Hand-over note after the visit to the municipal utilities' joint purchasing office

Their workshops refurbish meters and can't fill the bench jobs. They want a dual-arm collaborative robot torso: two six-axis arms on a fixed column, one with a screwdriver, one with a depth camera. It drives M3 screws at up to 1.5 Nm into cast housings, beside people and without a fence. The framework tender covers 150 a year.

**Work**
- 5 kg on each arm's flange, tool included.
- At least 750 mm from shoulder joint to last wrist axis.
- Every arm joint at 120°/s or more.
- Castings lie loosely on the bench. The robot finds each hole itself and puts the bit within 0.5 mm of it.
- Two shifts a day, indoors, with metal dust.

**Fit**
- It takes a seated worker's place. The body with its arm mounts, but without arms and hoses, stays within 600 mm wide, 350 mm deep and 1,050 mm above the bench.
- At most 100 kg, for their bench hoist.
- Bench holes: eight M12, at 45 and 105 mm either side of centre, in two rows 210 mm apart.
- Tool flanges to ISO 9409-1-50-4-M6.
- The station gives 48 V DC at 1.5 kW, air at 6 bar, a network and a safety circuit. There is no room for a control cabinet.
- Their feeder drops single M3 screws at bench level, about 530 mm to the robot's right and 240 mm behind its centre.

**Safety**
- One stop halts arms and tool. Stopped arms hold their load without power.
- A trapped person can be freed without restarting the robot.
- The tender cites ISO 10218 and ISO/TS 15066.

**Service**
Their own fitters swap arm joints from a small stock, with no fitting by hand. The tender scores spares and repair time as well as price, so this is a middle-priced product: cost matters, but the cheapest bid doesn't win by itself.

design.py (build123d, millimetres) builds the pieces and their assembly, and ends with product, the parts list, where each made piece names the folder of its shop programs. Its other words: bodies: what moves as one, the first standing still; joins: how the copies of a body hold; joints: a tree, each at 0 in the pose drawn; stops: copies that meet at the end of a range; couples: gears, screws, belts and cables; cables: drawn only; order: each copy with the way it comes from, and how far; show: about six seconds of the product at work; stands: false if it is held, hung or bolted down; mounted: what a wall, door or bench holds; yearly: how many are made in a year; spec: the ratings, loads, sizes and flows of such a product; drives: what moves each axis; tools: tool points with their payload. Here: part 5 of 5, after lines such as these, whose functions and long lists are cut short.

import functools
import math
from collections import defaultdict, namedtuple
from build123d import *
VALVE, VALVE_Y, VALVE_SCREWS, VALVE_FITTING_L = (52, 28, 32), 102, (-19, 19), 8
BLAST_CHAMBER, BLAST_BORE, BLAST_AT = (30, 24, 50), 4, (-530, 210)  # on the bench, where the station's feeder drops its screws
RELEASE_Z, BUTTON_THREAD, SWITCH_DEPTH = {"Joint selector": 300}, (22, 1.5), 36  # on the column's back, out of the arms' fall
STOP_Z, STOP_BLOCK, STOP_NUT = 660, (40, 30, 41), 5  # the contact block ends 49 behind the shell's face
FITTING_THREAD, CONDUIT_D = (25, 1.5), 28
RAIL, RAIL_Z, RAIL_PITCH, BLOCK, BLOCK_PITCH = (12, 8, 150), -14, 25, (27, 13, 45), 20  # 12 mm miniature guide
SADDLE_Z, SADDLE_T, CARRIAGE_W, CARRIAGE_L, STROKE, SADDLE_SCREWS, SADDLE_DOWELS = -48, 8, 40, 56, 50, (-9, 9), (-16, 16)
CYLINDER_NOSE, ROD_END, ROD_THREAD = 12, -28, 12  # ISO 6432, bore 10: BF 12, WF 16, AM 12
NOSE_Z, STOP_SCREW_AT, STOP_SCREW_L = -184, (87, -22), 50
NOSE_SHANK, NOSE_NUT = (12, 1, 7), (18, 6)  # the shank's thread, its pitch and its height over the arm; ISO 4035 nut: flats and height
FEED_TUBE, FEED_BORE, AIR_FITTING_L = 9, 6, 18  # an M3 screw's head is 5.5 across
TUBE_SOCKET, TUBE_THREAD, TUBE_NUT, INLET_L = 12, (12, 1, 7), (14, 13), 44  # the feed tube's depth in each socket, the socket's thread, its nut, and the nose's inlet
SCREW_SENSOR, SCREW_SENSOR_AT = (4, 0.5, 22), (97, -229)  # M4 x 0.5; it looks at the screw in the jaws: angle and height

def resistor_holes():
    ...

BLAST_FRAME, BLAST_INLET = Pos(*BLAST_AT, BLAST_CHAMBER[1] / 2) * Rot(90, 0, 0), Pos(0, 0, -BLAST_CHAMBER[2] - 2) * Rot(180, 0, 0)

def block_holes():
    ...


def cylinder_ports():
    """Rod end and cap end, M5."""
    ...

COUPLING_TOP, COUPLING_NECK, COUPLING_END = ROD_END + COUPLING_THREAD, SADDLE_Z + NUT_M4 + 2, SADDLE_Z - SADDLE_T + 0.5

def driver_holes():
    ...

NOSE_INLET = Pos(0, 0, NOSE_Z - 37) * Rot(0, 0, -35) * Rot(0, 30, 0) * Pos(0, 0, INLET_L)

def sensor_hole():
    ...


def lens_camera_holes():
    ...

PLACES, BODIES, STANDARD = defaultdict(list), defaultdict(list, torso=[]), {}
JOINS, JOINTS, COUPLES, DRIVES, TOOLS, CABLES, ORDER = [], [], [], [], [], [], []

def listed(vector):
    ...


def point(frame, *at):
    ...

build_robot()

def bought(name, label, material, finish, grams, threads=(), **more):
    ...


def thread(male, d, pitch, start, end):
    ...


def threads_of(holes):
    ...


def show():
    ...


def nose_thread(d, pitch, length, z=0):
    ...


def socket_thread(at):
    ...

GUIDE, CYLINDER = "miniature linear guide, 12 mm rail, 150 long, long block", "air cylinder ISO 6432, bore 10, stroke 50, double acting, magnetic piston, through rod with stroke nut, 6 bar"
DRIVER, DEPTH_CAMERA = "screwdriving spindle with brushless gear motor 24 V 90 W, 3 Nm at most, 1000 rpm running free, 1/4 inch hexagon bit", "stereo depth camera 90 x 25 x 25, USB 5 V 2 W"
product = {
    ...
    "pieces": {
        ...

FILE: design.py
        **bought("Tool converter", "DC converter 48 V to 24 V, 150 W, current limited, with enable input, half brick cooled by its base", "aluminium 6061-T6", "aluminium", 160),
        **bought("Camera converter", "DC converter 24 V to 12 V 10 W and 5 V 5 W, cooled by its base", "aluminium 6061-T6", "aluminium", 70),
        **bought("Fuse block", "fuse block 58 V 40 A with two buses and a return bar, blade fuses 15, 15, 5 and 5 A", "PA6-GF30 V0", "black plastic", 130),
        **bought("Valve block", "two solenoid valves on a manifold with pressure switch, 24 V 1 W, 6 bar: 5/2 with spring return and a piloted check valve on its lift port for the feed, "
                 "3/2 normally shut for the screw blast", "aluminium 6061-T6", "aluminium", 180),
        **bought("Brake resistor", "braking resistor 2.2 ohm 200 W, 2 kW for 5 s, in an aluminium case with thermal cut-out", "aluminium 6061-T6", "aluminium", 450, threads_of(resistor_holes())),
        **bought("Speaker", "loudspeaker 50 mm 8 ohm 3 W", "ABS", "black plastic", 45),
        **bought("Stop button", "emergency stop head 22 mm, twist to release", "PC", "red plastic", 35, nose_thread(*BUTTON_THREAD, 18)),
        **bought("Stop button nut", "lock nut M22 x 1.5", "PA6", "black plastic", 3, [thread(False, *BUTTON_THREAD, (0, 0, 0), (0, 0, STOP_NUT))]),
        **bought("Stop contact block", "switch block for a 22 mm emergency stop, two positively opening contacts, 24 V 3 A", "PA6-GF30 V0", "dark grey plastic", 30,
                 [thread(False, *BUTTON_THREAD, (0, 0, 0), (0, 0, 11))]),
        **bought("Release socket", "keyed panel socket M20, 6 poles, 24 V 3 A", "brass C360", "nickel", 50, nose_thread(20, 1.5, 14)),
        **bought("Foot switch", "foot switch under a hood, momentary, two closing contacts and one opening, 24 V 3 A, on a 3 m lead with keyed plug", "PA6-GF30 V0", "yellow plastic", 800),
        **bought("Joint selector", "coded rotary switch 22 mm, off and twelve positions, 24 V 0.1 A", "PA6", "black plastic", 30, nose_thread(*BUTTON_THREAD, 14)),
        **bought("Supply socket", "keyed hybrid panel socket M20, 48 V 40 A with network", "brass C360", "nickel", 60, nose_thread(20, 1.5, 14)),
        **bought("Safety socket", "keyed panel socket M20, 12 poles, 24 V 2 A", "brass C360", "nickel", 50, nose_thread(20, 1.5, 14)),
        **bought("Tool outlet", "keyed panel socket M20, 2 poles 24 V 8 A, 2 poles for 12 V and 5 V 1 A, and 12 signal poles", "brass C360", "nickel", 50, nose_thread(20, 1.5, 14)),
        **bought("Conduit fitting", "conduit fitting M25 x 1.5 for 28 mm corrugated conduit", "PA6", "black plastic", 22, nose_thread(*FITTING_THREAD, 9)),
        **bought("Upper arm strap", "hook-and-loop strap 28 wide with conduit loop", "fabric", "black fabric", 10),
        **bought("Forearm strap", "hook-and-loop strap 14 wide with conduit loop", "fabric", "black fabric", 5),
        **bought("Guide rail", GUIDE, "stainless steel 420", "steel", 95), **bought("Guide block", GUIDE, "stainless steel 420", "steel", 54, threads_of(block_holes())),
        **bought("Cylinder barrel", CYLINDER, "stainless steel 304", "steel", 45, nose_thread(12, 1.25, CYLINDER_NOSE) + threads_of(cylinder_ports())),
        **bought("Cylinder rod", CYLINDER, "stainless steel 304", "steel", 35, nose_thread(4, 0.7, ROD_THREAD, ROD_END + ROD_THREAD)),
        **bought("Rod coupling", "self-aligning rod coupling M4", "steel C45", "zinc steel", 11,
                 [*nose_thread(4, 0.7, COUPLING_NECK - COUPLING_END, COUPLING_NECK), thread(False, 4, 0.7, (0, 0, COUPLING_TOP), (0, 0, ROD_END - 1))]),
        **bought("Screwdriver", DRIVER, "aluminium 6061-T6", "black paint", 720, threads_of(driver_holes())), **bought("Spindle", DRIVER, "tool steel O1", "steel", 60),
        **bought("Nose", "blow-feed screw nosepiece with jaws, tube socket and sensor port, for M3 screws", "stainless steel 420", "steel", 65,
                 nose_thread(*NOSE_SHANK[:2], NOSE_SHANK[2] + 2, NOSE_Z + NOSE_SHANK[2]) + socket_thread(NOSE_INLET) + threads_of([sensor_hole()])),
        **bought("Blast chamber", "blow-feed chamber for M3 screws, with inlet flap, push-in fitting for 6 mm hose, tube socket and two fixing holes, 6 bar", "aluminium 6061-T6", "aluminium", 95, socket_thread(Location())),
        **bought("Tube nut", f"knurled compression nut M12 x 1 with ferrule, for {FEED_TUBE} mm tube", "brass C360", "nickel", 6, [thread(False, *TUBE_THREAD[:2], (0, 0, -TUBE_THREAD[2]), (0, 0, 0))]),
        **bought("Feed tube loop", "hook-and-loop tube loop 14 wide", "fabric", "black fabric", 1),
        **bought("Cylinder switch", "magnetic cylinder switch 24 V 0.1 A, with two-core lead", "PA6", "dark grey plastic", 2),
        **bought("Switch band", "band clip with screw for a cylinder switch, bore 10", "stainless steel 304", "steel", 2, flexible=True),
        **bought("Screw sensor", "inductive proximity sensor M4 x 0.5, 24 V 0.1 A, with three-core lead", "stainless steel 304", "steel", 3, nose_thread(*SCREW_SENSOR[:2], 5.5)),
        **bought("Rail stop", f"end stop clip for a {RAIL[0]} mm guide rail", "TPU", "#d9c58a plastic", 1),
        **bought("Lens camera", "machine vision camera 29 mm with 25 mm lens, 12 V 3 W", "aluminium 6061-T6", "black paint", 190, threads_of(lens_camera_holes())),
        **bought("Ring light", "LED ring light 92 mm, 24 V 5 W", "aluminium 6061-T6", "black paint", 130)},
    "bodies": dict(BODIES),
    "joins": JOINS,
    # The ranges are those of the bare arms. With tools and conduits on, the controller keeps them clear of the torso and each other
    "joints": JOINTS,
    "stops": [{"joint": "feed", "at": 0, "between": ["Cylinder rod-1", "Cylinder barrel-1"]}, {"joint": "feed", "at": STROKE, "between": ["Carriage-1", "Depth stop-1"]}],
    "couples": COUPLES,
    "drives": DRIVES,
    "tools": TOOLS,
    # Rails. 48 V, 1.5 kW (31 A), fused at 40 A in the station, on 6 mm2 through the supply socket to the contactor (both poles in the plus) and the fuse block.
    #   Switched 48 V: a 15 A fuse and 1.5 mm2 to each controller, and a 5 A fuse and 0.75 mm2 to the tool converter.
    #   Standby 24 V, 4 A: a 5 A fuse on the line side, the converter and the buffer. It feeds the safety relay, the contactor's coil, both controllers' logic and,
    #     limited to 1 A an arm, the boards' logic and the encoders, but no brake. The buffer holds it for a quarter of an hour without supply.
    #   Brake line 24 V, the brakes' only supply: from the buffer through two delayed contacts of the safety relay in series, fused at 1 A an arm (blue leads).
    #     The brakes are pulled in one after the other and held at half duty, 0.7 A an arm at most.
    #   Tool 24 V, 6 A: from the tool converter through the tool outlet to the screwdriver (90 W), the valve block, the feed's sensors and the ring light,
    #     and through the camera converter's 12 V and 5 V to the tool cameras; the rear controller's signals go with it.
    #   On each drive board step-down converters make 12 V for the gates from the switched rail, and 5 V and 3.3 V for encoders and logic from either rail.
    # Each arm: a red power pair (1.5 mm2 and XT30, 15 A and 30 A peak; past the elbow 0.5 mm2 and Nano-Fit, 8 A) and a green bus (brake line, CAN, two torque-off lines, standby),
    #   loose torsion cores chained from its controller through boards 1 to 6 to the tool board. The thin pair fits only the elbow board's socket behind a 5 A slow fuse, and the
    #   tool board has 1 A at its inlet. The controller plans each move within its arm's 15 A (30 A for 1 s) and its wrist's 4 A (8 A for 1 s).
    #   On top of each board, all keyed: the motor on the bridge (three orange wires; large 12.4 A rms at peak torque on AWG 18 in thin-wall ETFE and a 16 A plug, small 3.4 A on a 4 A plug),
    #   the brake between the brake line and its switch, which is read back at every start and stop, and the two read heads on the serial ports (grey leads).
    #   Teach button, lights and M8 socket are on the tool board. The teach button only asks the running drives for hand guiding.
    #   Each board counts its joint's turns and stores them as the brake closes, which tells the tool roll's two turns apart.
    # Stop: the button, and through the safety socket the station's buttons, pendant and scanner, in two channels to the safety relay (yellow). At once it takes the
    #   tool converter's enable and tells the controllers to ramp down; 0.3 s later it opens the torque-off lines, the contactor and the brake line, so that every brake closes
    #   whatever its switch or processor does. The screwdriver then has no supply, the feed valve lifts the bit and the blast is shut. The other two instant contacts stop the station.
    #   Only the reset on the safety socket starts it again.
    # Release, to free a person during a stop or on the buffer: a helper chooses one joint on the selector behind the column, holds the arm and treads on the guarded
    #   foot switch, whose two contacts in series feed the brake line. That brake alone opens, in pulses that keep the joint under 5 degrees a second; letting go shuts it
    #   in hardware. The switch's opening contact lies in the relay's reset loop, so that the robot can't start with it stuck or unplugged.
    # Everything is under 60 V, and the supply socket's shell earths column, frame and arms.
    # Each controller has its own braking resistor (1.4 kW at 56 V). Head camera and speaker hang on the front one. The tool cameras' data leads to the controllers are still missing.
    # Air, 6 bar, from the station to the valve block; through two blue hoses to the feed, and through a third to the blast chamber, which blows each screw up the clear tube.
    # Feed sensors (white leads, through conduit and tool outlet to the rear controller): the arm travels and a screw is blown only while the upper cylinder switch is made,
    #   the bit feeds only once the nose's sensor sees the screw, and torque without the lower switch is a jam. If the air fails, the check valve holds the slide up and the
    #   pressure switch halts the cycle.
    "cables": CABLES,
    "order": ORDER,
    "show": show(),
    "stands": False,
    "mounted": ["Foot-1"],
    "spec": {"grams": 74400, "volts": 48, "watts": 1500, "mates": [["Tool head-1", "PCD 50"], ["Tool head-2", "PCD 50"]],
             "flows": [{"of": "air", "bar": 6, "in": listed(point(BLAST_FRAME * BLAST_INLET, 0, 0, VALVE_FITTING_L - 2)), "out": listed(point(BLAST_FRAME, 0, 0, TUBE_SOCKET + 4)), "bore": BLAST_BORE}]},
}
